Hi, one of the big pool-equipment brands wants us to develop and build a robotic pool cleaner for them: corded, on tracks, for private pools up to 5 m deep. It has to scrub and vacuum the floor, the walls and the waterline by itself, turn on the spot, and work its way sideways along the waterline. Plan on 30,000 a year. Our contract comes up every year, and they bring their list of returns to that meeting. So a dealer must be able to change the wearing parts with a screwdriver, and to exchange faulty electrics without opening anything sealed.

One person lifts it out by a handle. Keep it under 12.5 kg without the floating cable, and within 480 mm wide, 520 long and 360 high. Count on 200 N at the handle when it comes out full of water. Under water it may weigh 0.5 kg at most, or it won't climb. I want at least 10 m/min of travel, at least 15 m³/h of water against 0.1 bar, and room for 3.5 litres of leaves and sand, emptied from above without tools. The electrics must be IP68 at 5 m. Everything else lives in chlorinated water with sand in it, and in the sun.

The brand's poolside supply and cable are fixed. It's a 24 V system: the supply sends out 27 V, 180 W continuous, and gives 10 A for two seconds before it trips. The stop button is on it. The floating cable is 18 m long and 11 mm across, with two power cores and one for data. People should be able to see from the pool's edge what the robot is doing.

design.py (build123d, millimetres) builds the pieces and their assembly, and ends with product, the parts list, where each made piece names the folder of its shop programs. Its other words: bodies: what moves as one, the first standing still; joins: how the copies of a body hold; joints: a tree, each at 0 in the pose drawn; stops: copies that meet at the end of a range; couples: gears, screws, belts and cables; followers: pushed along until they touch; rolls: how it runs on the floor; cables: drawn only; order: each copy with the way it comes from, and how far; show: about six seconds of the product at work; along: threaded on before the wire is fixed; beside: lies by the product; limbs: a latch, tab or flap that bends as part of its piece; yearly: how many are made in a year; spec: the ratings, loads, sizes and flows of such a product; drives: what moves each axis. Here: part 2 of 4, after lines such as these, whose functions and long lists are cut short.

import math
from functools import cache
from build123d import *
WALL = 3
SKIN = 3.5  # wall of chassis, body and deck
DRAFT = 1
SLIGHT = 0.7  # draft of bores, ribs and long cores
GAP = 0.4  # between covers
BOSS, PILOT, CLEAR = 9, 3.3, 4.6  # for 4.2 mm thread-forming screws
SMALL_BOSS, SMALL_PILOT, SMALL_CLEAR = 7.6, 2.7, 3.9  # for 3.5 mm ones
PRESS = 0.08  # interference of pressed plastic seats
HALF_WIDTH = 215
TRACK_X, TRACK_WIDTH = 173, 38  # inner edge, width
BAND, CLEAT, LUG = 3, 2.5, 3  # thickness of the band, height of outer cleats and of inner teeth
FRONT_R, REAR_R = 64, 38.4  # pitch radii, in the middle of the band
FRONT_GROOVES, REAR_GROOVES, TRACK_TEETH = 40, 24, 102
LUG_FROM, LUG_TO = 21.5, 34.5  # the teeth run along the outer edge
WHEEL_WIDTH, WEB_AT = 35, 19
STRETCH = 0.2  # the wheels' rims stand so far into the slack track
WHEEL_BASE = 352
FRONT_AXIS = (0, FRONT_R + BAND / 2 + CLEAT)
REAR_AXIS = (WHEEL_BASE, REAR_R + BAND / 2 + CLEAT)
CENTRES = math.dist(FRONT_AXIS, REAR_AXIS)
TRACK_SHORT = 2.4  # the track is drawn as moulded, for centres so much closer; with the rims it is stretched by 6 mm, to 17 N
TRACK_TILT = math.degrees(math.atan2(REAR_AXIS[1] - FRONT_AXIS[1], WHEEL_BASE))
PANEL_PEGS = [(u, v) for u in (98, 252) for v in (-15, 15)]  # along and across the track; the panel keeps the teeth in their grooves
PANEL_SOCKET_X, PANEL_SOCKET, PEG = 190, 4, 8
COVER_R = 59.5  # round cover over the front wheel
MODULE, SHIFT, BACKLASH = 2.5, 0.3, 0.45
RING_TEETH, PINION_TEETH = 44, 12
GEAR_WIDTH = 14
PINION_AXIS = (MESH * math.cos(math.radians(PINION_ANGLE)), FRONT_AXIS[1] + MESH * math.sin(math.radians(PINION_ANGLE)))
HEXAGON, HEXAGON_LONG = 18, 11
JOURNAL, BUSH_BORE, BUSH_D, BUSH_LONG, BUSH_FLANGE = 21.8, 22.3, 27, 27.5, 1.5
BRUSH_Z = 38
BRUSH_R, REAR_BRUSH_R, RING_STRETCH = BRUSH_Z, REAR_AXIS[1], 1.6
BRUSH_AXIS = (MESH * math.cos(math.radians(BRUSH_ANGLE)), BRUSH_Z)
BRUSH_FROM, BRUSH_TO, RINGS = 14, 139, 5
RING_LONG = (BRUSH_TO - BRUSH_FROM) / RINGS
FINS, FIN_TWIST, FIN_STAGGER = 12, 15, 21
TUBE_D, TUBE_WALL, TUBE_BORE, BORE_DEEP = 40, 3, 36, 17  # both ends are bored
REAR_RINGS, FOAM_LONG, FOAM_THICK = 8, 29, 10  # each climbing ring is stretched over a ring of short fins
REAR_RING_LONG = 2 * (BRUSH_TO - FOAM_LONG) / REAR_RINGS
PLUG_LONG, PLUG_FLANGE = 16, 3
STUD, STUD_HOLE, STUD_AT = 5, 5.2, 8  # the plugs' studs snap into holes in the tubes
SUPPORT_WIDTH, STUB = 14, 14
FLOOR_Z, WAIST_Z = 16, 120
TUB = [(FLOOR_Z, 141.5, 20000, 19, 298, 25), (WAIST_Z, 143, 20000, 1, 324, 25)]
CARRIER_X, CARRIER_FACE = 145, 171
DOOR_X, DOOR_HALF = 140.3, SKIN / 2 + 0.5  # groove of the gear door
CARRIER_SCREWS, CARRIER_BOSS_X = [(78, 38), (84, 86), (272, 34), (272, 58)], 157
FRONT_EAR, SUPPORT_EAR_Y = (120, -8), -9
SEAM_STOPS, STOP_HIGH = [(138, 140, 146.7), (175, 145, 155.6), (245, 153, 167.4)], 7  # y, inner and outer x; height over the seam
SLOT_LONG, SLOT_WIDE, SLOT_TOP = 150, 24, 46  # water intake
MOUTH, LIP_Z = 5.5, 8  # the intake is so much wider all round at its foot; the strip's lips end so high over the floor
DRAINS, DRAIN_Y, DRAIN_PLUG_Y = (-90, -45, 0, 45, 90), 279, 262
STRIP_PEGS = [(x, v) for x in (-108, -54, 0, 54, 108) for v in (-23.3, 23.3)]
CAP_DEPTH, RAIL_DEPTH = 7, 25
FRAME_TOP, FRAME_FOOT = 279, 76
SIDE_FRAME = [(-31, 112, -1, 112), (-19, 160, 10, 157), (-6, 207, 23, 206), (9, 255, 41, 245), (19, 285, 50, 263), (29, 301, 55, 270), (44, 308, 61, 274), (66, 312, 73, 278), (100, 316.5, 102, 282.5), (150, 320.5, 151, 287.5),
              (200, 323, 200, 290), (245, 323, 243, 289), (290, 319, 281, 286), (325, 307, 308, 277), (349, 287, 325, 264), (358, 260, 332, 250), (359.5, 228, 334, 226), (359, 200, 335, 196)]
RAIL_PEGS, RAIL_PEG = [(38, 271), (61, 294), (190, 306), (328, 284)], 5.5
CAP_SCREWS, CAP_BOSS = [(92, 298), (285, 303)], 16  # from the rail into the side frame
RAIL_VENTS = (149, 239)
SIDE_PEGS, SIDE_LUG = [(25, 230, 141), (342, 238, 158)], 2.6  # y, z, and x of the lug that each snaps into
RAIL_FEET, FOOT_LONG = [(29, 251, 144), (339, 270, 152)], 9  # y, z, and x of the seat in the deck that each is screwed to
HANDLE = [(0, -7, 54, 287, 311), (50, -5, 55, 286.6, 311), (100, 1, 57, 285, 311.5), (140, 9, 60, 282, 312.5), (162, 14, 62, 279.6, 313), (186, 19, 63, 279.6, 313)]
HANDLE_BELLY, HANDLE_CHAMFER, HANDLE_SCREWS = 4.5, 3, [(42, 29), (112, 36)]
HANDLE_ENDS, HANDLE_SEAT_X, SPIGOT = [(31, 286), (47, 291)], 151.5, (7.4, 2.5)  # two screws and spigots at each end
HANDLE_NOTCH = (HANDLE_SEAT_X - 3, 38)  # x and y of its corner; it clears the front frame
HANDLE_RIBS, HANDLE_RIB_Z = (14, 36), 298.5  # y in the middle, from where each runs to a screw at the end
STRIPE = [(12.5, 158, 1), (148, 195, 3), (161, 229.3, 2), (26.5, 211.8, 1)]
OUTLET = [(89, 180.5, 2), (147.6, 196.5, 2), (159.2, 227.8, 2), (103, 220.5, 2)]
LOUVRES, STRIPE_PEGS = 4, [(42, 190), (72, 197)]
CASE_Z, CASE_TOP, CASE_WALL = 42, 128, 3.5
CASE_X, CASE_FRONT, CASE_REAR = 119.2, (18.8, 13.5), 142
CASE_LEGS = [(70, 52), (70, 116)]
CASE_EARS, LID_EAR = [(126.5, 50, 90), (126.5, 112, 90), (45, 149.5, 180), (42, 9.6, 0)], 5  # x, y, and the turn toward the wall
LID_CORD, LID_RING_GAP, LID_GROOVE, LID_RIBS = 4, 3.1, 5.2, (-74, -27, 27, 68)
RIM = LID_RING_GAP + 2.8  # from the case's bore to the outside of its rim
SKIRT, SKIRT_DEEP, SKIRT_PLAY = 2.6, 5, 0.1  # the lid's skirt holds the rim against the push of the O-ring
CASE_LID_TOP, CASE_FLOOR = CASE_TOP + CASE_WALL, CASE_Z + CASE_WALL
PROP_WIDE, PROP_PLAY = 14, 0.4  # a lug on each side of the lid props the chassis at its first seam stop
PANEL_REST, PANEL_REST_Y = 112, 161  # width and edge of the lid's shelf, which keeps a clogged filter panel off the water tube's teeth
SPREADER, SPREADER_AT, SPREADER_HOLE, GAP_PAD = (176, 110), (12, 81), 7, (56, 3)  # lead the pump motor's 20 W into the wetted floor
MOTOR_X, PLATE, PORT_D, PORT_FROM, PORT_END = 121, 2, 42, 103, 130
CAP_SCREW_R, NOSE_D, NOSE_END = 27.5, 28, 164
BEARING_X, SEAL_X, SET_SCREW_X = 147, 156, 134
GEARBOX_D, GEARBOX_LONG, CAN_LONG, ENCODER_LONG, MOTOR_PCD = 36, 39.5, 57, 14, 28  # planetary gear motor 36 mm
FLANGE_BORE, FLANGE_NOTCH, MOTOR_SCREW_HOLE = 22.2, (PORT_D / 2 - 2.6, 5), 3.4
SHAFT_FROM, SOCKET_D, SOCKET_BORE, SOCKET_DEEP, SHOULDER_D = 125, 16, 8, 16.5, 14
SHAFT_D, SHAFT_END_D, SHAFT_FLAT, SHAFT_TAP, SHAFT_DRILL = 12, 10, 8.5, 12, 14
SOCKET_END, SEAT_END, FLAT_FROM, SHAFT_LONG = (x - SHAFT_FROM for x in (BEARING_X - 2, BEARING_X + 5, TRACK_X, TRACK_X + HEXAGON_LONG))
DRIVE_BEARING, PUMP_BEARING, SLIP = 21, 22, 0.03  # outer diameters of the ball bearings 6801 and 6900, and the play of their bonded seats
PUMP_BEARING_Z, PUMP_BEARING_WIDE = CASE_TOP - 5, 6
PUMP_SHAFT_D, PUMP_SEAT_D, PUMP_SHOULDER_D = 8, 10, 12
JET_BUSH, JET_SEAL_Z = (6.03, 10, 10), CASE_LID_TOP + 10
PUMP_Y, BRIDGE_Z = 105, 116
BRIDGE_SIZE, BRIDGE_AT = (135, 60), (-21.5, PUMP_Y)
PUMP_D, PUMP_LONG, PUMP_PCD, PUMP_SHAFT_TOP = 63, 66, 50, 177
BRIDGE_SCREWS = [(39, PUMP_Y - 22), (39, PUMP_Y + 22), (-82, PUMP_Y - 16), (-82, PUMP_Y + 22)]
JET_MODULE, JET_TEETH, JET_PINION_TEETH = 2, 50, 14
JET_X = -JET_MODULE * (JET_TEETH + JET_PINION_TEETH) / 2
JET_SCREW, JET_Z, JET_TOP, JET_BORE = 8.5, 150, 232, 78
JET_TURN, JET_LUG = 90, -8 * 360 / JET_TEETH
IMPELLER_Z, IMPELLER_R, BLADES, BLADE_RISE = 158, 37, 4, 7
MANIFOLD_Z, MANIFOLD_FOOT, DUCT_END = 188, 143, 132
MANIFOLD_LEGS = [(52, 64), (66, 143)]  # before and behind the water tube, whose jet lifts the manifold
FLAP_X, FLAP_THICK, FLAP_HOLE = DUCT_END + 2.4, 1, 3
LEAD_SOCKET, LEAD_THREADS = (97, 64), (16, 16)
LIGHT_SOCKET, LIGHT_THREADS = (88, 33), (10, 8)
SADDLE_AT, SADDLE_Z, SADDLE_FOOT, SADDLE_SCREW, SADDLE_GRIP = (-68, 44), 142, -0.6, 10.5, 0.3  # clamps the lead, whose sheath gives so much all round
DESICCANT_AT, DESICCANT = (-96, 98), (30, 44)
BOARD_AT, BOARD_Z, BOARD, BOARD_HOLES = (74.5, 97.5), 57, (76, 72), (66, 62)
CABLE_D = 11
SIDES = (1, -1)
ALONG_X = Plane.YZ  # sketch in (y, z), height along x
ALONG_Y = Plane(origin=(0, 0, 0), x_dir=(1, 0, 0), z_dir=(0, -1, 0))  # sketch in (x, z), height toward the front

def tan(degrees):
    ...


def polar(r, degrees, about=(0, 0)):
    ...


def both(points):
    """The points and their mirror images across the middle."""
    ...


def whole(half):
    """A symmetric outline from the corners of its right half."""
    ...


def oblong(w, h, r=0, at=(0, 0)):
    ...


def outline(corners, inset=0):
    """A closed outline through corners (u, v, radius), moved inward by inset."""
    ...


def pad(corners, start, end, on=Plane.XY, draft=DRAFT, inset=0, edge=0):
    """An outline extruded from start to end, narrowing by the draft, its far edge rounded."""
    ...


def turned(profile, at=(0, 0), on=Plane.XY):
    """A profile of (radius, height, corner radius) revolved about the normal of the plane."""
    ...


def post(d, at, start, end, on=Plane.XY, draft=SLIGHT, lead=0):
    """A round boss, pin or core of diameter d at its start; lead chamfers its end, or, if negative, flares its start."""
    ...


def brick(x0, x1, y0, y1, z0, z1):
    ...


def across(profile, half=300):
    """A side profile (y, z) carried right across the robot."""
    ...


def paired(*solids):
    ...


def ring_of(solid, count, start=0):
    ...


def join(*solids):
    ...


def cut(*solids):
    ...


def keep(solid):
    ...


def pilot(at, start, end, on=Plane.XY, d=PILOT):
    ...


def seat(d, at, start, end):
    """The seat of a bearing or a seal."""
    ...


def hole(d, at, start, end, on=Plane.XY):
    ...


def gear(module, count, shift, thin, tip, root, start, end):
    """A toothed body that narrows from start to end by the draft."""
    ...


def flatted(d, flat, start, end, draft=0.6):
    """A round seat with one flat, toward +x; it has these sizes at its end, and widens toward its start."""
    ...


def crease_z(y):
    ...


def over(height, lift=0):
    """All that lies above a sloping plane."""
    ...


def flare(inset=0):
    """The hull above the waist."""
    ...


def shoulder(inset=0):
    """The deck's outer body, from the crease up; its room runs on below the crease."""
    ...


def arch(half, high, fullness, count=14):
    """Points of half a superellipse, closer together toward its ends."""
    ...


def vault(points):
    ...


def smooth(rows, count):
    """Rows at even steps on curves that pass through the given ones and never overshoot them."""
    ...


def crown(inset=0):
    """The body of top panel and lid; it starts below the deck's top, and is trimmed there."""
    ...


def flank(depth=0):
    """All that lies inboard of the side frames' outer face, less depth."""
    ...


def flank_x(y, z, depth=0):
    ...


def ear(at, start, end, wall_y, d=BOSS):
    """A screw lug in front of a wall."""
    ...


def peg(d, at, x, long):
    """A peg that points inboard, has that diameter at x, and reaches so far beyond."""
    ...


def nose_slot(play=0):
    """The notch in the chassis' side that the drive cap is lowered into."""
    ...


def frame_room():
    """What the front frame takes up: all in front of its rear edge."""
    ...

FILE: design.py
@cache
def hoop(inset, way):
    """The side frame outboard (1) or inboard (-1) of its seam; a room reaches past the seam."""
    rows = smooth(SIDE_FRAME, 46)
    sections = []
    for k, (yo, zo, yi, zi) in enumerate(rows):
        middle, along = Vector(yo + yi, zo + zi) / 2, Vector(yo - yi, zo - zi)
        middle += Vector(0, inset * (k == len(rows) - 1) - inset * (k == 0))
        past = bool(inset) * 1.0
        high = (CAP_DEPTH if way > 0 else RAIL_DEPTH - CAP_DEPTH) - inset + past
        points = [(middle + along.normalized() * p.X, p.Y) for p in arch(along.length / 2 - inset, high, 4.5 if way > 0 else 3.6, 14)]
        sections.append(vault([Vector(flank_x(at.X, at.Y, CAP_DEPTH) + way * (rise - past), at.X, at.Y) for at, rise in points]))
    return Solid.make_loft(sections)


@cache
def hull_room():
    """What body and deck take up."""
    return [flare(-GAP) - over(crease_z, 0.2), shoulder(-GAP)]


def make_side_frame_right():
    with BuildPart() as cap:
        add(hoop(0, 1))
        cut(hoop(WALL - 0.3, 1))
        cut(frame_room(), brick(0, 200, -60, 60, 0, WAIST_Z + 2))
        cut(*hull_room())
        under = flank(1.4)
        # barbed pegs for the two legs, screw bosses, and pegs that locate the rail
        join(*((on_axis(1, flank_x(y, z, -0.5), (y, z), turn) * split_peg(x + SIDE_LUG - flank_x(y, z, -0.5), SIDE_LUG)) & under for (y, z, x), turn in zip(SIDE_PEGS, (90, -90))),
             *(post(SMALL_BOSS, at, flank_x(*at, CAP_BOSS), 200, ALONG_X, draft=-SLIGHT) & under for at in CAP_SCREWS), *(peg(RAIL_PEG - 0.25, at, flank_x(*at, CAP_DEPTH + 1), 7) & under for at in RAIL_PEGS))
        cut(*(pilot(at, flank_x(*at, CAP_BOSS), flank_x(*at, WALL + 1), ALONG_X, SMALL_PILOT) for at in CAP_SCREWS))
    return cap.part


def make_side_frame_left():
    return mirror(make_side_frame_right(), Plane.YZ)


def make_rail_right():
    seat = HANDLE_SEAT_X
    with BuildPart() as rail:
        join(hoop(0, -1), *(post(13.4, at, seat + 10, seat, ALONG_X, draft=DRAFT) for at in HANDLE_ENDS))  # with the seats of the handle
        cut(hoop(WALL, -1))
        under = flank(RAIL_DEPTH - 1.5)
        # sockets and wells for the side frame, and collars of the feet
        join(*(post(RAIL_PEG + 4.5, at, flank_x(*at, CAP_DEPTH + 1), 130, ALONG_X, draft=-SLIGHT) - under for at in RAIL_PEGS), *(post(12.4, at, flank_x(*at, CAP_BOSS), 130, ALONG_X, draft=-SLIGHT) - under for at in CAP_SCREWS),
             *(post(BOSS + 6, (y, z), x, x + FOOT_LONG, ALONG_X, draft=3) & hoop(WALL / 2, -1) for y, z, x in RAIL_FEET))
        cut(frame_room(), shoulder(-GAP), crown(-1.5), brick(140, seat, 10, 60, FRAME_TOP, 300), across([(-60, 0), (400, 0), (400, crease_z(350) + 3), (200, 262), (-60, 226)]))
        join(*(post(SPIGOT[0], at, seat + 1, seat - SPIGOT[1], ALONG_X, lead=0.4) for at in HANDLE_ENDS), *(post(BOSS, (y, z), x + FOOT_LONG, x, ALONG_X, lead=0.5) for y, z, x in RAIL_FEET))
        cut(*(post(RAIL_PEG, at, flank_x(*at, CAP_DEPTH + 1), flank_x(*at, RAIL_DEPTH - WALL - 1), ALONG_X, lead=-0.5) for at in RAIL_PEGS),
            *(post(7.8, at, flank_x(*at, CAP_BOSS + WALL), 130, ALONG_X, draft=-DRAFT) for at in CAP_SCREWS), *(hole(SMALL_CLEAR, at, 130, 200, ALONG_X) for at in CAP_SCREWS),
            *(hole(CLEAR, at[:2], 140, 170, ALONG_X) for at in (*HANDLE_ENDS, *RAIL_FEET)), *(post(9.4, at, 170, seat + WALL, ALONG_X) for at in HANDLE_ENDS),
            *(post(9.6, (y, z), 180, x + FOOT_LONG, ALONG_X) for y, z, x in RAIL_FEET),
            *(pad(oblong(7, 12, 1, (at, 321)), flank_x(at, 321, CAP_DEPTH + 4), 200, ALONG_X, draft=-2) for at in RAIL_VENTS))  # air and water run out here
    return rail.part


def make_rail_left():
    return mirror(make_rail_right(), Plane.YZ)


@cache
def grip(inset, way):
    """The lift handle above (1) or below (-1) its parting; a room reaches past the parting."""
    rows = smooth([(-x, *rest) for x, *rest in HANDLE[:0:-1]] + HANDLE, 21)
    sections = []
    for x, front, rear, parting, top in rows:
        foot = parting - way * bool(inset)
        high = top - inset - foot if way > 0 else parting - HANDLE_BELLY + inset - foot
        sections.append(vault([Vector(x * (1 + inset / 500), (front + rear) / 2 + p.X, foot + p.Y) for p in arch((rear - front) / 2 - inset, high, 2.7 if way > 0 else 2.3, 16)]))
    return Solid.make_loft(sections)


def handle_span(inset):
    """The handle's length, with ends that follow the side frames in plan."""
    return pad(whole([(flank_x(y, FRAME_TOP, 4), y) for y in (-20, 80)]), 270, 320, inset=inset, draft=2)


def handle_parting(x):
    rows = smooth(HANDLE, 60)
    return min(rows, key=lambda row: abs(row[0] - x))[3]


def make_handle():
    with BuildPart() as handle:
        add(grip(0, 1))
        keep(handle_span(0))
        chamfer([e for end in handle.faces().filter_by(lambda f: abs(f.center().X) > 160) for e in end.edges() if e.center().Z > 300], HANDLE_CHAMFER)
        cut(grip(WALL, 1) & handle_span(WALL))
        under = grip(WALL / 2, 1)
        join(*paired(*(post(SMALL_BOSS, at, handle_parting(at[0]) + 3, 320, draft=-SLIGHT) & under for at in HANDLE_SCREWS),
                     *(pad(oblong(1.4, 90, at=(x, 30)), HANDLE_RIB_Z + 0.2, 320, draft=-SLIGHT) & under for x in (16, 76))))
        corner = pad([(15.2, 270), (26, 306, 22), (100, 317), (100, 270)], 140, 200, ALONG_X, draft=0, inset=-1.3) - flank(RAIL_DEPTH + 2.6)
        cut(*paired(corner, *(pilot(at, handle_parting(at[0]) + 3, 320, d=SMALL_PILOT) & grip(WALL - 0.3, 1) for at in HANDLE_SCREWS)),
            pad(oblong(9, 5, 1, (0, 46)), 320, 296))  # lets the air out
    return handle.part


def make_handle_base():  # its two ribs carry the load from end to end
    seat, (front, low) = HANDLE_SEAT_X, HANDLE_ENDS[0]
    floor = pad(whole([(seat + 5, 310), *((x, handle_parting(x) - HANDLE_BELLY + 1.7) for x in (seat + 5, 140, 120, 100, 70, 35))]), -70, 20, ALONG_Y, draft=0)
    ribs = [pad([(seat - 10, end - 1.1), (seat - 10, end + 1.1), (0, y + 1.1), (10 - seat, end + 1.1), (10 - seat, end - 1.1), (0, y - 1.1)], HANDLE_RIB_Z, 270, draft=-SLIGHT)
            for y, (end, _) in zip(HANDLE_RIBS, HANDLE_ENDS)]
    blocks = [pad([(y - 5.4, 270), (y + 5.4, 270), (y + 5.1, z + 5.1, 4.8), (y - 5.1, z + 5.1, 4.8)], seat - 17, seat + 2, ALONG_X, draft=0) & pad(oblong(20, 30, at=(seat - 6.5, y)), 269, 300)
              for y, z in HANDLE_ENDS]
    with BuildPart() as base:
        add(grip(0, -1))
        cut(grip(WALL, -1))
        join(*(feature & floor for feature in (*ribs, *paired(*blocks))),
             *paired(*(post(13, at, handle_parting(at[0]) + 3, handle_parting(at[0]) - HANDLE_BELLY + 1.5, draft=-DRAFT) for at in HANDLE_SCREWS)))
        keep(pad(whole([(seat - 16, -20), (HANDLE_NOTCH[0], front - 7), (seat, front - 7), (seat, 80)]), HANDLE_RIB_Z + 1, 260, draft=0))
        cut(*paired(*(post(SPIGOT[0] + 0.2, at, seat, seat - SPIGOT[1] - 0.3, ALONG_X, lead=-0.4) for at in HANDLE_ENDS), *(pilot(at, seat - SPIGOT[1] - 0.3, seat - 14, ALONG_X) for at in HANDLE_ENDS),
                    *(pad(oblong(9, 5.4, 1, (seat - 9, y)), 265, z - 5.6) for y, z in HANDLE_ENDS), brick(HANDLE_NOTCH[0], seat + 1, 0, HANDLE_NOTCH[1], 260, low - 5.4),
                    *(post(8.6, at, 265, handle_parting(at[0]) + 0.5, draft=DRAFT) for at in HANDLE_SCREWS), *(hole(SMALL_CLEAR, at, 270, 300) for at in HANDLE_SCREWS)))
    return base.part


def make_side_outlet_right():
    (ay, az, _), (by, bz, _), (cy, cz, _), (dy, dz, _) = OUTLET
    with BuildPart() as outlet:
        add(pad(STRIPE, 140, 200, ALONG_X, draft=SLIGHT) - flare(-0.05))
        join(pad(OUTLET, 195, FLAP_X + FLAP_THICK + 0.8, ALONG_X, draft=SLIGHT), *(peg(5, at, flank_x(*at, 6), 6) for at in STRIPE_PEGS))
        keep(flare(-2))
        cut(pad(OUTLET, FLAP_X, 195, ALONG_X, draft=SLIGHT, inset=2.3))
        vane = lambda t, w: [(ay + (by - ay) * t + w, az + (bz - az) * t + 1.2), (dy + (cy - dy) * t + w, dz + (cz - dz) * t - 1.2)]
        louvres = [pad([*vane(t, -1.7), *vane(t, 1.7)[::-1]], 190, 160, ALONG_X, draft=SLIGHT) for t in ((k + 0.55) / (LOUVRES + 0.9) for k in range(LOUVRES))]
        join(*((louvre & flare(-1.6)) - flare(4.5) for louvre in louvres))
    return outlet.part


def make_side_outlet_left():
    return mirror(make_side_outlet_right(), Plane.YZ)


# ================================================================ tracks and wheels
def stadium(front_r, rear_r, centres):
    """The outline round both wheels, with the front axis at the origin and the rear one on +x."""
    a = math.degrees(math.acos((front_r - rear_r) / centres))
    rear = (centres, 0)
    p, q, r, s = polar(front_r, a), polar(front_r, -a), polar(rear_r, -a, rear), polar(rear_r, a, rear)
    return Wire([Edge.make_three_point_arc(p, (-front_r, 0), q), Edge.make_line(q, r), Edge.make_three_point_arc(r, (centres + rear_r, 0), s), Edge.make_line(s, p)])


def track_plate(offset, start, end, draft=DRAFT, centres=CENTRES):
    """The track's pitch line, moved outward by offset, as a solid from start to end."""
    lean = abs(end - start) * tan(draft)
    return Solid.make_loft([Pos(0, 0, h) * stadium(FRONT_R + o, REAR_R + o, centres) for h, o in ((start, offset), (end, offset - lean))], ruled=True)


def track_places(count, centres):
    """Even places along the pitch line, from the front wheel's foremost point, each with its x pointing outward."""
    a = math.acos((FRONT_R - REAR_R) / centres)
    wrap, run = FRONT_R * (math.pi - a), centres * math.sin(a)
    half = wrap + run + REAR_R * a
    places = []
    for k in range(count):
        s = 2 * half * k / count
        way, s = (1, s) if s <= half else (-1, 2 * half - s)
        if s <= wrap:
            out = math.pi - s / FRONT_R
            x, y = polar(FRONT_R, math.degrees(out))
        elif s <= wrap + run:
            out = a
            x, y = polar(s - wrap, math.degrees(a) - 90, polar(FRONT_R, math.degrees(a)))
        else:
            out = (half - s) / REAR_R
            x, y = polar(REAR_R, math.degrees(out), (centres, 0))
        places.append(Location((x, way * y, 0), way * math.degrees(out)))
    return places


def make_track():
    face, top, centres = BAND / 2, BAND / 2 + CLEAT - 0.05, CENTRES - TRACK_SHORT
    with BuildPart() as track:
        add(track_plate(face, 0, TRACK_WIDTH, 0, centres))
        cut(track_plate(-face, -1, TRACK_WIDTH + 1, 0, centres))
        cleat = pad([(0.5, -3.6), (top, -1.1), (top, 1.1), (0.5, 3.6)], 0, TRACK_WIDTH, draft=0)
        tooth = pad([(-0.5, -2.8), (-0.5, 2.8), (-face - LUG, 1.7), (-face - LUG, -1.7)], LUG_FROM, LUG_TO, draft=0)
        join(*(place * cleat for place in track_places(TRACK_TEETH // 2, centres)), *(place * tooth for place in track_places(TRACK_TEETH, centres)))
    return track.part


def grooves(pitch_r, count):
    """The grooves for the track's teeth, open toward the outside."""
    r = pitch_r - BAND / 2
    return ring_of(pad([(r + 1, -3.6), (r + 1, 3.6), (r - LUG - 0.45, 2.3), (r - LUG - 0.45, -2.3)], WHEEL_WIDTH + 0.5, LUG_FROM - 0.4, draft=SLIGHT), count)


def make_front_wheel():
    rim, hub, web = FRONT_R - BAND / 2 + STRETCH, BUSH_D / 2 + 0.2, WEB_AT
    pitch = MODULE * RING_TEETH / 2
    with BuildPart() as wheel:
        add(turned([(rim - 0.28, 0), (rim, LUG_FROM - 0.4), (rim - 0.18, WHEEL_WIDTH), (rim - 5.2, WHEEL_WIDTH), (rim - 5.5, web + 2.8), (hub + 3.1, web + 2.8), (hub + 3, BUSH_LONG - 0.5),
                    (hub - 0.33, BUSH_LONG - 0.5), (hub, 0.4), (hub + 0.4, 0), (hub + 2.9, 0), (hub + 3.2, web), (pitch - 3, web), (pitch - 3, 0)]))
        cut(*ring_of(post(4.6, (rim + 0.1, 0), -1, web - 0.4), RING_TEETH, 180 / RING_TEETH))  # flutes behind the teeth keep the rim's wall even
        cut(gear(MODULE, RING_TEETH, SHIFT, -BACKLASH / 2 - 0.45, pitch + MODULE * (1.2 + SHIFT) + 0.1, pitch - MODULE * (0.85 - SHIFT) + 0.2, -0.5, web) - post(2 * hub + 20, (0, 0), -1, web + 1, draft=0))
        cut(*grooves(FRONT_R, FRONT_GROOVES))
        cut(*ring_of(pad([(24, -8, 4), (46, -21, 5), (51.5, 0, 30), (46, 21, 5), (24, 8, 4)], web - 1, web + 4), 4))
        join(*ring_of(pad(oblong(42, 1.8, at=(36, 0)), web + 2, web + 7.5, draft=SLIGHT), 4, 45))
    return wheel.part


def hexagon(across_flats, start, end):
    return pad([polar(across_flats / math.sqrt(3), 60 * k) for k in range(6)], start, end, draft=SLIGHT)


def make_rear_wheel():
    rim, web = REAR_R - BAND / 2 + STRETCH, WEB_AT
    with BuildPart() as wheel:
        add(turned([(rim - 0.28, 0), (rim, LUG_FROM - 0.4), (rim - 0.18, WHEEL_WIDTH), (rim - 5.2, WHEEL_WIDTH), (rim - 5.5, web + 2.8), (10.2, web + 2.8), (9.9, HEXAGON_LONG + WALL), (CLEAR / 2, HEXAGON_LONG + WALL),
                    (CLEAR / 2, HEXAGON_LONG), (6, HEXAGON_LONG), (6, 0), (12.5, 0), (12.8, web), (rim - 3.2, web), (rim - 2.9, 0)]))
        cut(hexagon(HEXAGON + 0.15, -0.5, HEXAGON_LONG), *grooves(REAR_R, REAR_GROOVES))
    return wheel.part


def pinion_teeth():
    pitch = MODULE * PINION_TEETH / 2
    return gear(MODULE, PINION_TEETH, SHIFT, BACKLASH / 2, pitch + MODULE * (0.95 + SHIFT), pitch - MODULE * (1.15 - SHIFT), 0, GEAR_WIDTH)


def make_drive_pinion():
    with BuildPart() as pinion:
        add(pinion_teeth())
        cut(flatted(10.05, 8.55, -1, HEXAGON_LONG), hole(CLEAR, (0, 0), 0, GEAR_WIDTH + 1), turned([(7.6, -0.5), (10.3, -0.5), (10.1, HEXAGON_LONG), (7.8, HEXAGON_LONG)]))
    return pinion.part


def make_brush_gear():
    with BuildPart() as pinion:
        add(pinion_teeth())
        cut(hexagon(HEXAGON + 0.15, -0.5, HEXAGON_LONG), hole(CLEAR, (0, 0), 0, GEAR_WIDTH + 1))
    return pinion.part


def make_bush():
    with BuildPart() as bush:
        join(post(BUSH_D, (0, 0), 0, BUSH_LONG, lead=0.5), hole(BUSH_D + 6, (0, 0), -BUSH_FLANGE, 0))
        cut(post(BUSH_BORE + 0.45, (0, 0), -BUSH_FLANGE, BUSH_LONG + 1, lead=-0.3))
        cut(*ring_of(brick(BUSH_D / 2 + 0.4, BUSH_D, -2.6, 2.6, -3, 1), 2))  # notches for the mount's lugs
    return bush.part


def make_wheel_disc():
    with BuildPart() as disc:
        add(turned([(CLEAR / 2, 0), (18, 0), (18, 2), (17, 3), (CLEAR / 2, 3)]))
        join(*ring_of(post(2.8, (6.8, 0), 0.5, -2, lead=0.4), 2))  # keys
    return disc.part


def on_track(side, x):
    """The plane of a track's outline at that distance from the middle."""
    return Plane((side * x, *FRONT_AXIS), x_dir=(0, *polar(1, TRACK_TILT)), z_dir=(side, 0, 0))

def make_track_carrier_right():  # carries the wheel mount and the bearings of brush and roller
    floor, bush_seat = CARRIER_X + WALL, BRUSH_TO + PLUG_FLANGE + 0.5 + BUSH_FLANGE
    mount_end = TRACK_X - 0.2 + BUSH_LONG
    front, r = BRUSH_AXIS[0] - 21.3, 21.2
    box = [(front, BRUSH_Z - 21.3, r), (WHEEL_BASE + 22.5, 19.5, r), (WHEEL_BASE + 22.5, 62.5, r), (70, 107, 20), (-36, 101, 7), (front, 72, 30)]
    track = on_track(1, 0)
    sockets = [tuple(track.from_local_coords(at))[1:] for at in PANEL_PEGS]
    with BuildPart() as carrier:
        join(Location(track) * track_plate(-2.6, CARRIER_FACE, CARRIER_FACE - WALL), pad(box, CARRIER_FACE - 1, CARRIER_X, ALONG_X, edge=4))
        cut(pad(box, CARRIER_FACE + 1, floor, ALONG_X, inset=WALL, edge=1.5))
        join(turned([(0, floor - 1), (16.6, floor - 1), (16, CARRIER_FACE + 0.3), (BUSH_BORE / 2 + 0.16, CARRIER_FACE + 0.3), (BUSH_BORE / 2 - 0.19, mount_end - 0.6), (BUSH_BORE / 2 - 0.7, mount_end), (0, mount_end)], FRONT_AXIS, ALONG_X),
             *(pad(oblong(1.7, 4.8, at=(0, 0)), CARRIER_FACE, CARRIER_FACE + 1.6, Plane(ALONG_X.from_local_coords(polar(15, a, FRONT_AXIS)), x_dir=(0, 1, 0), z_dir=(1, 0, 0)), draft=0) for a in (0, 180)),
             *(post(BUSH_D + 5.2, at, bush_seat, CARRIER_FACE - 0.5, ALONG_X) for at in (BRUSH_AXIS, REAR_AXIS)),
             *(post(BOSS + 5.4, at, floor - 1, CARRIER_BOSS_X + WALL, ALONG_X) for at in CARRIER_SCREWS), *(post(PEG + 7, at, floor - 1, PANEL_SOCKET_X, ALONG_X) for at in sockets))
        cut(turned([(0, CARRIER_X - 1), (13.8, CARRIER_X - 1), (13.2, CARRIER_FACE - 2.5), (8.6, CARRIER_FACE - 2.5), (8.3, mount_end - 3), (4.1, mount_end - 3), (3.9, mount_end - 15.5), (0, mount_end - 15.5)], FRONT_AXIS, ALONG_X),
            pilot(FRONT_AXIS, mount_end, mount_end - 13.5, ALONG_X), *(hole(3.1, polar(6.8, a, FRONT_AXIS), mount_end - 4, mount_end + 1, ALONG_X) for a in (0, 180)),
            *(post(BUSH_D - PRESS, at, bush_seat, CARRIER_FACE + 1, ALONG_X, lead=-0.5) for at in (BRUSH_AXIS, REAR_AXIS)),
            hole(NOSE_D + 1, PINION_AXIS, CARRIER_X - 1, floor + 1, ALONG_X),
            *(post(BOSS + 0.3, at, CARRIER_X - 1, CARRIER_BOSS_X, ALONG_X) for at in CARRIER_SCREWS), *(hole(CLEAR, at, CARRIER_X, CARRIER_FACE, ALONG_X) for at in CARRIER_SCREWS),
            *(turned([(0, CARRIER_X - 1), (PEG / 2 + 1.3, CARRIER_X - 1), (PEG / 2 + 0.8, PANEL_SOCKET_X - PANEL_SOCKET), (PEG / 2 + 0.1, PANEL_SOCKET_X - PANEL_SOCKET), (PEG / 2 + 0.15, PANEL_SOCKET_X - 0.7),
                      (PEG / 2 + 0.8, PANEL_SOCKET_X), (0, PANEL_SOCKET_X)], at, ALONG_X) for at in sockets))
    return carrier.part


def make_track_carrier_left():
    return mirror(make_track_carrier_right(), Plane.YZ)


def split_peg(reach, wall):
    """A hollow peg with a shoulder at reach; its half toward +y has a barb that catches behind a wall so thick."""
    r, back = PEG / 2, reach - wall - 0.1
    stem = turned([(2.4, -1.5), (r + 1.7, -1.5), (r + 1.4, reach), (r, reach), (r - 0.1, back - 3.3), (r - 0.5, back - 3.9), (2.8, back - 3.9)])
    barb = turned([(r - 0.6, back), (r + 0.8, back), (r + 0.8, back - 0.5), (r - 0.6, back - 3.4)]) & brick(-PEG, PEG, 2, PEG, back - 5, reach)
    return stem + barb - pad(oblong(2 * PEG, 2), back - 5, min(reach + 16, -6), draft=SLIGHT)


def make_side_panel():
    """Built with its outer face at z = 0."""
    face, reach = HALF_WIDTH - 0.8, PANEL_SOCKET_X - HALF_WIDTH + 0.8
    with BuildPart() as panel:
        plate = track_plate(-1.9, TRACK_X + WHEEL_WIDTH + 0.7 - face, 0)
        add(plate.fillet(2.5, plate.faces().sort_by(Axis.Z)[-1].edges()))
        cut(track_plate(-4.2, -7, -WALL), post(2 * COVER_R - 1, (0, 0), -7, -2.2, draft=DRAFT))
        cut(turned([(0, 1), (COVER_R - 0.9, 1), (COVER_R - 0.9, -1.2), (COVER_R - 3, -1.2), (COVER_R - 3, -7), (0, -7)]))
        join(*(Pos(u, v) * Rot(0, 0, 0 if v > 0 else 180) * split_peg(reach, PANEL_SOCKET) for u, v in PANEL_PEGS), *(pad(oblong(240, 1.6, at=(186, v)), -1.5, -5, draft=SLIGHT) for v in (-7, 7)))
    return panel.part


def make_wheel_cover():
    r = COVER_R - 3
    with BuildPart() as cover:
        add(turned([(0, 0.8), (COVER_R - 1.3, 0.8, 1), (COVER_R - 1.3, -1.2), (r - 0.1, -1.2), (r - 0.1, -2.25), (r + 0.45, -2.25), (r + 0.45, -2.6), (r - 0.5, -4.6), (r - 1.6, -4.6), (r - 1.7, -1.2), (0, -1.2)]))
    return cover.part


def make_gear_door():  # slides into the chassis' notch over the drive cap
    y, z = PINION_AXIS
    x, half = DOOR_X, DOOR_HALF
    with BuildPart() as door:
        add(pad(nose_slot(), x - half - 0.1, x + half + 0.1, ALONG_X, draft=0, inset=0.2))
        join(*(pad(nose_slot(), x + way * half, x + way * (half + 1.5), ALONG_X, draft=0, inset=-2.5) for way in SIDES))
        keep(brick(130, 150, 0, 80, z + 5, WAIST_Z - 0.2))
        cut(post(NOSE_D + 0.4, PINION_AXIS, 146, 130, ALONG_X, draft=-SLIGHT), pad(nose_slot(), 130, x + half - 0.5, ALONG_X, inset=2))
    return door.part


# ================================================================ brushes
def fin(tip, long, twist):
    blade = lambda z, turn: Pos(0, 0, z) * Rot(0, 0, turn) * outline([(TUBE_D / 2 + 1, -1.3), (tip - 0.02, -0.7), (tip - 0.02, 0.7), (TUBE_D / 2 + 1, 1.3)])
    return Solid.make_loft([blade(0.5, -twist / 2), blade(long - 0.5, twist / 2)], ruled=True)


def brush_ring(tip, long, twist):
    bore, hub = TUBE_D / 2 - RING_STRETCH, TUBE_D / 2 + 2.8
    with BuildPart() as ring:
        add(turned([(bore + 1, 0), (hub, 0), (hub, long), (bore + 1, long), (bore, long - 1.5), (bore, 1.5)]))
        join(*ring_of(fin(tip, long, twist), FINS))
    return ring.part


def make_brush_ring_right():
    return brush_ring(BRUSH_R, RING_LONG, FIN_TWIST)


def make_brush_ring_left():
    return brush_ring(BRUSH_R, RING_LONG, -FIN_TWIST)


def make_brush_end_ring():
    return brush_ring(BRUSH_R, RING_LONG, 0)


def make_roller_ring():
    return brush_ring(REAR_BRUSH_R, REAR_RING_LONG, 0)


def make_roller_end_ring():
    return brush_ring(REAR_BRUSH_R - FOAM_THICK + 0.6, FOAM_LONG, 0)


def make_climbing_ring():
    bore = REAR_BRUSH_R - FOAM_THICK
    with BuildPart() as ring:
        add(turned([(bore, 0), (REAR_BRUSH_R - 0.3, 0, 2), (REAR_BRUSH_R, FOAM_LONG / 2), (REAR_BRUSH_R - 0.3, FOAM_LONG, 2), (bore, FOAM_LONG)]))
    return ring.part


def tube_holes(long):
    return STUD_AT, long - STUD_AT


def tube(long):
    with BuildPart() as piece:
        with BuildSketch():
            Circle(TUBE_D / 2)
            Circle(TUBE_D / 2 - TUBE_WALL, mode=Mode.SUBTRACT)
        extrude(amount=long)
        cut(post(TUBE_BORE, (0, 0), 0, BORE_DEEP, draft=0, lead=-0.5), post(TUBE_BORE, (0, 0), long, long - BORE_DEEP, draft=0, lead=-0.5))
        cut(*(hole(STUD_HOLE, (0, at), -TUBE_D, TUBE_D, ALONG_X) for at in tube_holes(long)))
    return piece.part


def make_brush_tube():
    return tube(BRUSH_TO - BRUSH_FROM)


def make_roller_tube():
    return tube(2 * BRUSH_TO)


def plug_rim(d):
    """Half the section of a plug in a brush tube, whose end is at z = 0."""
    r = d / 2
    return [(r - 2.5, 0), (r - 2.3, -PLUG_LONG), (r - 0.8, -PLUG_LONG), (r - 0.1, -PLUG_LONG + 1), (r, -7), (r, 0), (TUBE_D / 2 + 3, 0), (TUBE_D / 2 + 3, PLUG_FLANGE)]


def studs():
    """Two studs, ramped toward the plug's tip."""
    r = TUBE_BORE / 2
    ramp = pad([(r - 1, -STUD_AT - 3.5), (r + 0.6, -STUD_AT), (r + 0.6, 0), (r - 1, 0)], -STUD, STUD, ALONG_Y, draft=0)
    return paired(hole(STUD, (0, -STUD_AT), r - 1, r + 1, ALONG_X) & ramp)


def adapter(plug_d, *keys):
    shoulder_at, end = TRACK_X - BRUSH_TO, TRACK_X - BRUSH_TO + HEXAGON_LONG
    with BuildPart() as piece:
        join(turned([(0, 0), *plug_rim(plug_d), (JOURNAL / 2 + 0.22, PLUG_FLANGE), (JOURNAL / 2 - 0.16, shoulder_at), (0, shoulder_at)]), hexagon(HEXAGON, shoulder_at - 0.5, end), *keys)
        cut(turned([(0, -1), (8.3, -1), (7.9, shoulder_at - 3), (6.7, shoulder_at - 2), (6.5, end - WALL), (4.1, end - WALL), (3.9, end - 14), (0, end - 14)]), pilot((0, 0), end, end - 12))
        cut(*ring_of(post(3, (13.3, 0), PLUG_FLANGE + 1, -1), 4, 45))  # the tube floods and drains through these
    return piece.part


def make_driving_adapter():
    return adapter(TUBE_BORE, *studs())


def make_idling_adapter():  # turns in the roller's tube, so that the tracks can run apart
    return adapter(TUBE_BORE - 0.4)


def make_centre_plug():
    end = BRUSH_FROM - 0.4
    with BuildPart() as plug:
        add(turned([(0, end - WALL), (STUB / 2 - 2.7, end - WALL), (STUB / 2 - 2.5, 0), *plug_rim(TUBE_BORE), (STUB / 2 + 3, PLUG_FLANGE), (STUB / 2 + 2.9, BRUSH_FROM - SUPPORT_WIDTH / 2 - 0.3),
                    (STUB / 2, BRUSH_FROM - SUPPORT_WIDTH / 2 - 0.3), (STUB / 2 - 0.08, end - 0.6), (STUB / 2 - 0.6, end), (0, end)]))
        join(*studs())
        cut(turned([(0, -1), (STUB / 2 + 0.4, -1), (STUB / 2 + 0.3, PLUG_FLANGE + 1), (0, PLUG_FLANGE + 1)]))
    return plug.part


def make_brush_support():
    y, z = BRUSH_AXIS
    top, half = WAIST_Z - SKIN, SUPPORT_WIDTH / 2
    wall = lambda h: TUB[0][3] + (h - FLOOR_Z) * (TUB[1][3] - TUB[0][3]) / (WAIST_Z - FLOOR_Z) - 0.1
    arm = [(y + 6, z - 16), (wall(50), 50, 4), (wall(top), top), (SUPPORT_EAR_Y - 7, top), (SUPPORT_EAR_Y - 7, 82, 10), (y - 10, z + 14)]
    with BuildPart() as support:
        join(*(feature for way in SIDES for feature in (pad(arm, 0, way * half, ALONG_X), post(40, BRUSH_AXIS, 0, way * half, ALONG_X, draft=DRAFT, lead=1))))
        cut(*((pad(arm, way * (half + 1), way * 1.3, ALONG_X, inset=2.6) + post(34.6, BRUSH_AXIS, way * (half + 1), way * 1.3, ALONG_X, draft=DRAFT)) for way in SIDES))
        join(*(post(STUB + 5.6, BRUSH_AXIS, 0, way * half, ALONG_X) for way in SIDES), *(pad(oblong(9.4, 13, at=(SUPPORT_EAR_Y - 0.8, top - 8)), 0, way * 4.2, ALONG_X) for way in SIDES))
        cut(*(post(STUB + 0.35, BRUSH_AXIS, 0, way * (half + 1), ALONG_X, draft=-SLIGHT) for way in SIDES), pilot((0, SUPPORT_EAR_Y), top, top - 13))
    return support.part


def make_suction_strip():
    """Built with its top, which lies under the chassis, at z = 0."""
    wide, tip = 2 * max(v for _, v in STRIP_PEGS) + 7, LIP_Z - FLOOR_Z
    with BuildPart() as strip:
        add(pad(oblong(240, wide, 3), 0, -2, draft=0))
        cut(pad(oblong(SLOT_LONG, SLOT_WIDE, 3), 1, -3, draft=0, inset=-MOUTH))
        lip = pad(oblong(20, 1.2), -1, tip)
        join(*(Pos(23.6 * (k - 4.5), s * (wide / 2 - 1.2)) * lip for k in range(10) for s in SIDES), *(pad(oblong(1.2, wide - 12, at=(s * 117, 0)), -1, tip) for s in SIDES),
             *(plug_stud(at) for at in STRIP_PEGS))
    return strip.part


def plug_stud(at):
    """A rubber stud that is pulled through the chassis' floor."""
    return turned([(0, -0.5), (2, -0.5), (2, SKIN), (2.6, SKIN), (1.4, SKIN + 3), (0, SKIN + 3)], at)


def make_drain_flap():
    with BuildPart() as flap:
        add(pad(oblong(226, 35, 3, (0, 12)), 0, -1.5, draft=0))
        join(*(plug_stud((u, 0)) for u in DRAINS))
    return flap.part


# ================================================================ motor block
def case_plan(z, inset=0):
    front = CASE_FRONT[0] + (z - CASE_Z) * (CASE_FRONT[1] - CASE_FRONT[0]) / (CASE_TOP - CASE_Z)
    lean = (z - CASE_Z) * tan(DRAFT)
    return Pos(0, 0, z) * outline(whole([(CASE_X + lean, front, 15), (CASE_X + lean, CASE_REAR + lean, 15)]), inset)


def case_hull(inset, start, end):
    return Solid.make_loft([case_plan(start, inset), case_plan(end, inset)], ruled=True)


def rim_plan():
    """The outline of the case's bore, just under the seat of the lid's O-ring."""
    z = CASE_TOP - LID_GROOVE
    front = CASE_FRONT[0] + (z - CASE_Z) * (CASE_FRONT[1] - CASE_FRONT[0]) / (CASE_TOP - CASE_Z) + CASE_WALL
    lean = (z - CASE_Z) * tan(DRAFT) - CASE_WALL
    return whole([(CASE_X + lean, front, 15 - CASE_WALL), (CASE_X + lean, CASE_REAR + lean, 15 - CASE_WALL)])


def case_ears(start, end, d):
    return paired(*(Pos(x, y) * Rot(0, 0, turn) * ear((0, 0), start, end, 5, d) for x, y, turn in CASE_EARS))


def lid_screws():
    return [(x, y) for x, y, _ in CASE_EARS]


def board_posts():
    return [(BOARD_AT[0] + u, BOARD_AT[1] + v) for u, v in board_holes()]


def saddle_screws():
    return [(SADDLE_AT[0], SADDLE_AT[1] + s * SADDLE_SCREW) for s in SIDES]


def cap_screws():
    return [polar(CAP_SCREW_R, 120 * k) for k in range(3)]


def make_motor_case():
    step, port = CASE_TOP - LID_GROOVE, Plane((0, *PINION_AXIS), x_dir=(0, 1, 0), z_dir=(1, 0, 0))
    with BuildPart() as case:
        hull = case_hull(0, CASE_Z, step)
        add(hull.fillet(4, hull.faces().sort_by(Axis.Z)[0].edges()))
        join(pad(rim_plan(), CASE_TOP, step - WALL, inset=-RIM), *case_ears(CASE_TOP, step - WALL, SMALL_BOSS),
             *paired(post(PORT_D + 8.2, (0, 0), PORT_FROM, PORT_END, port), *(post(SMALL_BOSS + 0.6, at, CASE_X - 9, PORT_END, port) for at in cap_screws()),
                     *(post(BOSS + 0.4, leg, CASE_Z + 1, FLOOR_Z + SKIN, lead=0.5) for leg in CASE_LEGS)))
        room = case_hull(CASE_WALL, CASE_FLOOR, step)
        cut(room.fillet(1.5, room.faces().sort_by(Axis.Z)[0].edges()), pad(rim_plan(), CASE_TOP + 1, step, inset=-LID_RING_GAP + 0.2, draft=SLIGHT),
            pad(rim_plan(), CASE_TOP + 0.2, CASE_TOP - 1.5, inset=-LID_RING_GAP - 0.5, draft=30))  # seat of the O-ring, and its lead-in
        pocket = oblong(*DESICCANT, 2, DESICCANT_AT)
        join(*(post(6.4, at, CASE_FLOOR - 1, BOARD_Z) for at in board_posts()), pad(pocket, CASE_FLOOR - 1, CASE_FLOOR + 6, inset=-1.8) - pad(pocket, CASE_FLOOR + 7, CASE_FLOOR - 2, inset=0.1))
        bore = turned([(0, PORT_FROM + 1), (GEARBOX_D / 2 + 1.1, PORT_FROM + 1), (GEARBOX_D / 2 + 1.4, MOTOR_X), (PORT_D / 2 + 0.1, MOTOR_X), (PORT_D / 2 + 0.17, PORT_END - 5), (PORT_D / 2 + 1.55, PORT_END - 5),
                       (PORT_D / 2 + 1.6, PORT_END - 0.6), (PORT_D / 2 + 2, PORT_END), (0, PORT_END)], (0, 0), port)
        cut(*(pilot(at, BOARD_Z, BOARD_Z - 9, d=2.2) for at in board_posts()),
            *paired(bore, *(pilot(at, PORT_END, PORT_END - 11, port, SMALL_PILOT) for at in cap_screws()), *(pilot(leg, FLOOR_Z + SKIN, CASE_Z - 0.5) for leg in CASE_LEGS),
                    *(pilot(at, CASE_TOP, CASE_TOP - 9, d=SMALL_PILOT) for at in lid_screws())))
    return case.part


def lead_bed(d):
    """The lead where the saddle grips it."""
    return hole(d, (SADDLE_AT[1], SADDLE_Z), SADDLE_AT[0] - 10, SADDLE_AT[0] + 10, ALONG_X)


def make_case_lid():
    top, pump, jet = CASE_LID_TOP, (0, PUMP_Y), (JET_X, PUMP_Y)
    foot, bed = CASE_TOP - SKIRT_DEEP, SADDLE_Z + SADDLE_FOOT
    with BuildPart() as lid:
        add(pad(rim_plan(), CASE_TOP, foot, inset=-RIM - SKIRT_PLAY - SKIRT))
        cut(pad(rim_plan(), CASE_TOP, foot, inset=-RIM - SKIRT_PLAY, draft=-SLIGHT), pad(rim_plan(), foot, foot + 1, inset=-RIM - SKIRT_PLAY - 0.6, draft=30), *case_ears(foot - 1, CASE_TOP, SMALL_BOSS + 0.8))
        join(pad(rim_plan(), CASE_TOP, top, inset=-RIM - SKIRT_PLAY - SKIRT), *case_ears(CASE_TOP, top, SMALL_BOSS + 1), *paired(*(post(SMALL_BOSS, at, top - 1, CASE_TOP + LID_EAR) for at in lid_screws())),
             pad(rim_plan(), CASE_TOP + 1, CASE_TOP - LID_GROOVE - 1.5, inset=0.1, draft=SLIGHT))
        cut(pad(rim_plan(), BRIDGE_Z, CASE_TOP, inset=WALL + 0.2, draft=SLIGHT))
        join(*(pad(oblong(2.4, 200, at=(x, 75)), CASE_TOP + 1, CASE_TOP - 9.5, draft=SLIGHT) & pad(rim_plan(), CASE_TOP + 1, BRIDGE_Z, inset=1.5) for x in LID_RIBS))  # against 0.5 bar of water
        stop_y, stop_x, _ = SEAM_STOPS[0]
        join(pad(oblong(2 * (stop_x - PROP_PLAY), PROP_WIDE, 2, (0, stop_y)), CASE_TOP, top), pad(oblong(PANEL_REST, 40, 5, (0, PANEL_REST_Y - 20)), CASE_TOP, top, edge=1.5))
        # below: bosses for the motor plate, seat of the pump's bearing; above: seats of the shaft seals and the jet's bush, posts for water tube and manifold
        vane = pad(oblong(13, 2.4, at=(JET_BORE / 2 + 1, 0)), top - 1, JET_Z, draft=SLIGHT) + pad(oblong(4.4, 1.9, at=(JET_BORE / 2 - 2.5, 0)), JET_Z - 1, JET_Z + 4, draft=SLIGHT)
        join(*(post(SMALL_BOSS, at, CASE_TOP + 1, BRIDGE_Z + PLATE) for at in BRIDGE_SCREWS), post(28, pump, CASE_TOP + 1, PUMP_BEARING_Z), post(28, pump, top - 1, top + 10), post(24, jet, top - 1, JET_SEAL_Z + 7.5),
             *(Pos(*pump) * v for v in ring_of(vane, 4, 45)), *(post(BOSS, at, top - 1, MANIFOLD_FOOT) for at in both(MANIFOLD_LEGS)),
             Pos(*pump) * Rot(0, 0, JET_LUG + 180 / JET_TEETH + JET_TURN) * pad(oblong(6, 4.4, at=(55.5, 4)), top - 1, JET_Z + 6, draft=SLIGHT))  # the water tube finds its zero on this stop
        # the lead's bed: two ribs between the saddle's bosses
        ribs = [pad(oblong(2.2, 2 * SADDLE_SCREW, at=(SADDLE_AT[0] + s * 2.4, SADDLE_AT[1])), top - 1, bed, draft=SLIGHT) - lead_bed(CABLE_D - 2 * SADDLE_GRIP) for s in SIDES]
        join(*ribs, *(post(SMALL_BOSS, at, top - 1, bed) for at in saddle_screws()))
        cut(seat(PUMP_BEARING + SLIP, pump, PUMP_BEARING_Z, PUMP_BEARING_Z + PUMP_BEARING_WIDE), hole(19.5, pump, CASE_TOP, top + 4), seat(22 - PRESS / 2, pump, top + 10, top + 2),
            seat(16 - PRESS / 2, jet, JET_SEAL_Z + 7.5, JET_SEAL_Z), seat(JET_BUSH[1] - PRESS / 2, jet, JET_SEAL_Z, top), hole(8, jet, CASE_TOP - 1, top + 1),
            turned([(7.3, CASE_TOP), (9.2, CASE_TOP), (9, JET_SEAL_Z - WALL), (7.5, JET_SEAL_Z - WALL)], jet),
            hole(LEAD_THREADS[0] + 0.2, LEAD_SOCKET, CASE_TOP - 1, top + 1), hole(LIGHT_THREADS[0] + 0.2, LIGHT_SOCKET, CASE_TOP - 1, top + 1),
            *(pilot(at, BRIDGE_Z + PLATE, CASE_TOP, d=SMALL_PILOT) for at in BRIDGE_SCREWS), *(pilot(at, bed, top, d=SMALL_PILOT) for at in saddle_screws()),
            *paired(*(pilot(at, MANIFOLD_FOOT, top) for at in MANIFOLD_LEGS), *(hole(SMALL_CLEAR, at, CASE_TOP - 1, top + 3) for at in lid_screws())))
    return lid.part


def make_cable_saddle():
    """Built about the lead's axis, which runs along x."""
    r, foot = CABLE_D / 2 - SADDLE_GRIP, SADDLE_FOOT
    with BuildPart() as saddle:
        add(pad(oblong(9, 2 * SADDLE_SCREW + 9, 4), foot, r + 3.5))
        keep(across([(-20, foot), (20, foot), (20, foot + 4), (r + 1.7, foot + 4), (r + 1.5, r + 3, 4), (-r - 1.5, r + 3, 4), (-r - 1.7, foot + 4), (-20, foot + 4)], 10))
        cut(across([(-r - 0.1, foot - 1), (r + 0.1, foot - 1), (r, r, r - 0.1), (-r, r, r - 0.1)], 10), *(hole(SMALL_CLEAR, (0, s * SADDLE_SCREW), foot - 1, r) for s in SIDES))
    return saddle.part


SPREADER_PLAN = oblong(*SPREADER, 8, SPREADER_AT)


def spreader_holes():
    """It drops over the board's inner two posts."""
    return [at for at in board_posts() if at[0] < BOARD_AT[0]]


def make_heat_spreader():
    with BuildPart() as plate:
        with BuildSketch():
            add(Face(outline(SPREADER_PLAN)))
            with Locations(*spreader_holes()):
                Circle(SPREADER_HOLE / 2, mode=Mode.SUBTRACT)
        extrude(amount=PLATE)
    return plate.part


def make_gap_pad():
    with BuildPart() as sheet:
        Box(GAP_PAD[0], GAP_PAD[0], GAP_PAD[1], align=(Align.CENTER, Align.CENTER, Align.MIN))
    return sheet.part


def make_lid_o_ring():
    path = Pos(0, 0, 0) * outline(rim_plan(), 0.2 - LID_RING_GAP / 2)
    with BuildPart() as ring:
        with BuildSketch(Plane(path @ 0, z_dir=path % 0)):
            Circle(LID_CORD / 2)
        sweep(path=path)
    return ring.part


def make_cap_o_ring():
    with BuildPart() as ring:
        Torus(PORT_D / 2 + 0.8, 1)
    return ring.part


def make_drive_cap():
    """Built with the motor's face at z = 0."""
    flange, end, r, bore = PORT_END - MOTOR_X, NOSE_END - MOTOR_X, PORT_D / 2, (DRIVE_BEARING + SLIP) / 2
    with BuildPart() as cap:
        add(turned([(r - 2.7, PLATE), (r - 0.6, PLATE), (r - 0.05, PLATE + 1), (r + 0.05, flange), (r + 4.2, flange), (r + 4.2, flange + 3), (NOSE_D / 2 + 0.1, flange + 3), (NOSE_D / 2 - 0.25, end), (11.5, end), (11.02, end - 0.6),
                    (10.93, SEAL_X - MOTOR_X), (9.35, SEAL_X - MOTOR_X), (9.4, BEARING_X + 5 - MOTOR_X), (bore, BEARING_X + 5 - MOTOR_X), (bore, BEARING_X - MOTOR_X), (10.9, BEARING_X - MOTOR_X - 0.8), (11.2, flange), (r - 2.85, flange)]))
        join(*ring_of(pad([(r + 2, -5.5), (CAP_SCREW_R + 4.3, -4.2, 3.8), (CAP_SCREW_R + 4.3, 4.2, 3.8), (r + 2, 5.5)], flange, flange + 3, draft=0), 3),
             *ring_of(brick(r - 2.4, r - 0.9, -2.4, 2.4, 0.2, PLATE + 0.5), 2))  # keys for the motor flange
        cut(*(hole(SMALL_CLEAR, at, flange - 1, flange + 4) for at in cap_screws()))
    return cap.part


def motor_holes():
    return [polar(MOTOR_PCD / 2, 45 + 90 * k) for k in range(4)]


def make_motor_flange():
    with BuildPart() as flange:
        with BuildSketch():
            Circle(PORT_D / 2)
            Circle(FLANGE_BORE / 2, mode=Mode.SUBTRACT)
            with PolarLocations(MOTOR_PCD / 2 - 2, 4, 45):
                SlotCenterToCenter(4, MOTOR_SCREW_HOLE, mode=Mode.SUBTRACT)
            with PolarLocations(FLANGE_NOTCH[0] + 3, 2):
                Rectangle(6, FLANGE_NOTCH[1], mode=Mode.SUBTRACT)
        extrude(amount=PLATE)
    return flange.part


def drill_point(d):
    return d / 2 / tan(59)


def make_output_shaft():  # the bearing passes the thinner end, on which the seal runs, without touching it
    bearing, bore, drilled = BEARING_X - SHAFT_FROM, SOCKET_BORE / 2, SOCKET_DEEP + 0.6
    with BuildPart() as shaft:
        add(turned([(0, drilled + drill_point(SOCKET_BORE - 0.2)), (bore - 0.1, drilled), (bore - 0.1, SOCKET_DEEP), (bore, SOCKET_DEEP), (bore, 0.4), (bore + 0.4, 0),
                    (SOCKET_D / 2, 0), (SOCKET_D / 2, SOCKET_END), (SHOULDER_D / 2, SOCKET_END), (SHOULDER_D / 2, bearing), (SHAFT_D / 2, bearing), (SHAFT_D / 2, SEAT_END),
                    (SHAFT_END_D / 2, SEAT_END + 2), (SHAFT_END_D / 2, SHAFT_LONG - 0.4), (SHAFT_END_D / 2 - 0.4, SHAFT_LONG), (2, SHAFT_LONG), (2, SHAFT_LONG - SHAFT_TAP),
                    (1.65, SHAFT_LONG - SHAFT_TAP), (1.65, SHAFT_LONG - SHAFT_DRILL), (0, SHAFT_LONG - SHAFT_DRILL - drill_point(3.3))]))
        cut(brick(SHAFT_FLAT - SHAFT_END_D / 2, 8, -8, 8, FLAT_FROM, SHAFT_LONG + 1), hole(4, (0, SET_SCREW_X - SHAFT_FROM), 0, SOCKET_D, ALONG_X))
    return shaft.part


def make_gear_motor():
    """Gearbox, motor and encoder of the planetary gear motor, with its face at z = 0."""
    can, end = -GEARBOX_LONG - CAN_LONG, -GEARBOX_LONG - CAN_LONG - ENCODER_LONG
    r = GEARBOX_D / 2
    with BuildPart() as motor:
        add(turned([(4.1, 2.5), (11, 2.5), (11, 0), (r, 0, 0.4), (r, -GEARBOX_LONG), (r - 0.5, -GEARBOX_LONG), (r - 0.1, -GEARBOX_LONG - 1), (r - 0.1, can, 1), (r - 2, can), (r - 2, end), (0, end), (0, -7), (4.1, -7)]))
        join(brick(-7.5, 7.5, -10, -5, end - 4.5, end + 1))  # six-way plug
        cut(*(hole(3, at, 1, -7) for at in motor_holes()))
    return motor.part


def d_shaft(d, flat, start, flat_from, end):
    with BuildPart() as shaft:
        add(post(d, (0, 0), start, end, draft=0, lead=0.4))
        cut(brick(flat - d / 2, d, -d, d, flat_from, end + 1))
    return shaft.part


def make_gear_motor_shaft():
    return d_shaft(8, 7, -7, 5, 20)


def pump_holes():
    return [polar(PUMP_PCD / 2, 45 + 90 * k) for k in range(4)]


def make_pump_motor():
    r, bore = PUMP_D / 2, PUMP_SHOULDER_D / 2 + 0.1
    with BuildPart() as motor:
        add(turned([(bore, 2), (12.5, 2), (12.5, 0), (r, 0, 1), (r, -9), (r - 0.6, -9), (r - 0.6, 9 - PUMP_LONG), (r, 9 - PUMP_LONG), (r, -PUMP_LONG, 2), (0, -PUMP_LONG), (0, 4 - PUMP_LONG), (bore, 4 - PUMP_LONG),
                    (bore, 11 - PUMP_LONG), (15.4, 11 - PUMP_LONG), (15.4, -11), (bore, -11)]))
        join(brick(r - 2, r + 4, -8, 8, -30, -22))  # plug for supply, speed and tacho
        cut(*(hole(4, at, 1, -8) for at in pump_holes()))
    return motor.part


def make_pump_rotor():  # stepped, so that the bearing passes the seal's track without touching it
    top, bearing = PUMP_SHAFT_TOP - BRIDGE_Z, PUMP_BEARING_Z - BRIDGE_Z
    with BuildPart() as rotor:
        add(d_shaft(PUMP_SHAFT_D, PUMP_SHAFT_D - 1, 0, IMPELLER_Z - 1 - BRIDGE_Z, top))
        join(hole(30, (0, 0), 12 - PUMP_LONG, -12), hole(PUMP_SHOULDER_D, (0, 0), 4 - PUMP_LONG, bearing), post(PUMP_SEAT_D, (0, 0), 0, bearing + PUMP_BEARING_WIDE + 0.6, draft=0, lead=0.6))
        cut(hole(3, (0, 0), top + 1, top - 10))
    return rotor.part


def make_jet_motor():
    with BuildPart() as motor:
        add(turned([(3.1, 2), (5, 2), (5, 0), (12.5, 0, 0.4), (12.5, -23), (12.2, -23), (12.2, -54, 1), (11, -54), (11, -63), (0, -63), (0, -6), (3.1, -6)]))
        cut(*(hole(3, (0, s * JET_SCREW), 1, -6) for s in SIDES))
    return motor.part


def make_jet_motor_shaft():
    return d_shaft(6, 5.5, -6, JET_Z - BRIDGE_Z, JET_Z + 8 - BRIDGE_Z)


BRIDGE = oblong(*BRIDGE_SIZE, 6, BRIDGE_AT)


def bridge_holes():
    """The holes of the motor plate, as (diameter, place)."""
    return [(25.2, (0, PUMP_Y)), (10.2, (JET_X, PUMP_Y)), *((4.5, (x, y + PUMP_Y)) for x, y in pump_holes()), *((SMALL_CLEAR, at) for at in BRIDGE_SCREWS)]


def make_motor_plate():
    with BuildPart() as plate:
        with BuildSketch():
            add(Face(outline(BRIDGE)))
            for d, at in bridge_holes():
                with Locations(at):
                    Circle(d / 2, mode=Mode.SUBTRACT)
            with Locations((JET_X, PUMP_Y)):
                SlotCenterToCenter(2 * JET_SCREW, MOTOR_SCREW_HOLE, rotation=90, mode=Mode.SUBTRACT)
        extrude(amount=PLATE)
    return plate.part


def blade(drop=0):
    """One blade of the impeller; with drop, the wedge that lies under its middle."""
    def section(r, chord, thick):
        half = chord / 2 - 0.05 * bool(drop)
        low, high = (r, half, 10 - BLADE_RISE / 2), (r, -half, 10 + BLADE_RISE / 2)
        offsets = ((low, -thick), (high, -thick), (high, thick), (low, thick)) if not drop else ((low, -drop), (high, -drop), (high, 0), (low, 0))
        return Wire.make_polygon([(x, y, z + dz) for (x, y, z), dz in offsets])
    return Solid.make_loft([section(4.5, 7.6, 1.3), section(IMPELLER_R + 1, 44, 0.8)], ruled=True)

def make_impeller():  # pitched for 17 cubic metres an hour against 0.1 bar, at 2800 rpm anticlockwise from above
    top = PUMP_SHAFT_TOP - IMPELLER_Z
    with BuildPart() as impeller:
        # under each blade the hub widens upward, beside and above it downward, as the mould's halves part
        under = ring_of(blade(60), BLADES)
        join(*ring_of(blade() & hole(2 * IMPELLER_R, (0, 0), -5, 30), BLADES), post(13.4, (0, 0), 0, top, draft=-SLIGHT), post(14.6, (0, 0), 0, top + 2.5, lead=1) - under)
        cut(flatted(8.05, 7.05, -1, top), hole(3.4, (0, 0), 0, 30))
    return impeller.part


def jet_teeth(count, shift, high):
    pitch = JET_MODULE * count / 2
    return gear(JET_MODULE, count, shift, 0.25, pitch + JET_MODULE * (1 + shift), pitch - JET_MODULE * (1.25 - shift), 0, high)


def make_jet_pinion():
    with BuildPart() as pinion:
        add(jet_teeth(JET_PINION_TEETH, SHIFT, 7))
        cut(flatted(6 - PRESS, 5.5 - PRESS, -1, 8, draft=0), turned([(5.6, 8), (9.6, 8), (9.4, 2.8), (5.8, 2.8)]))
    return pinion.part
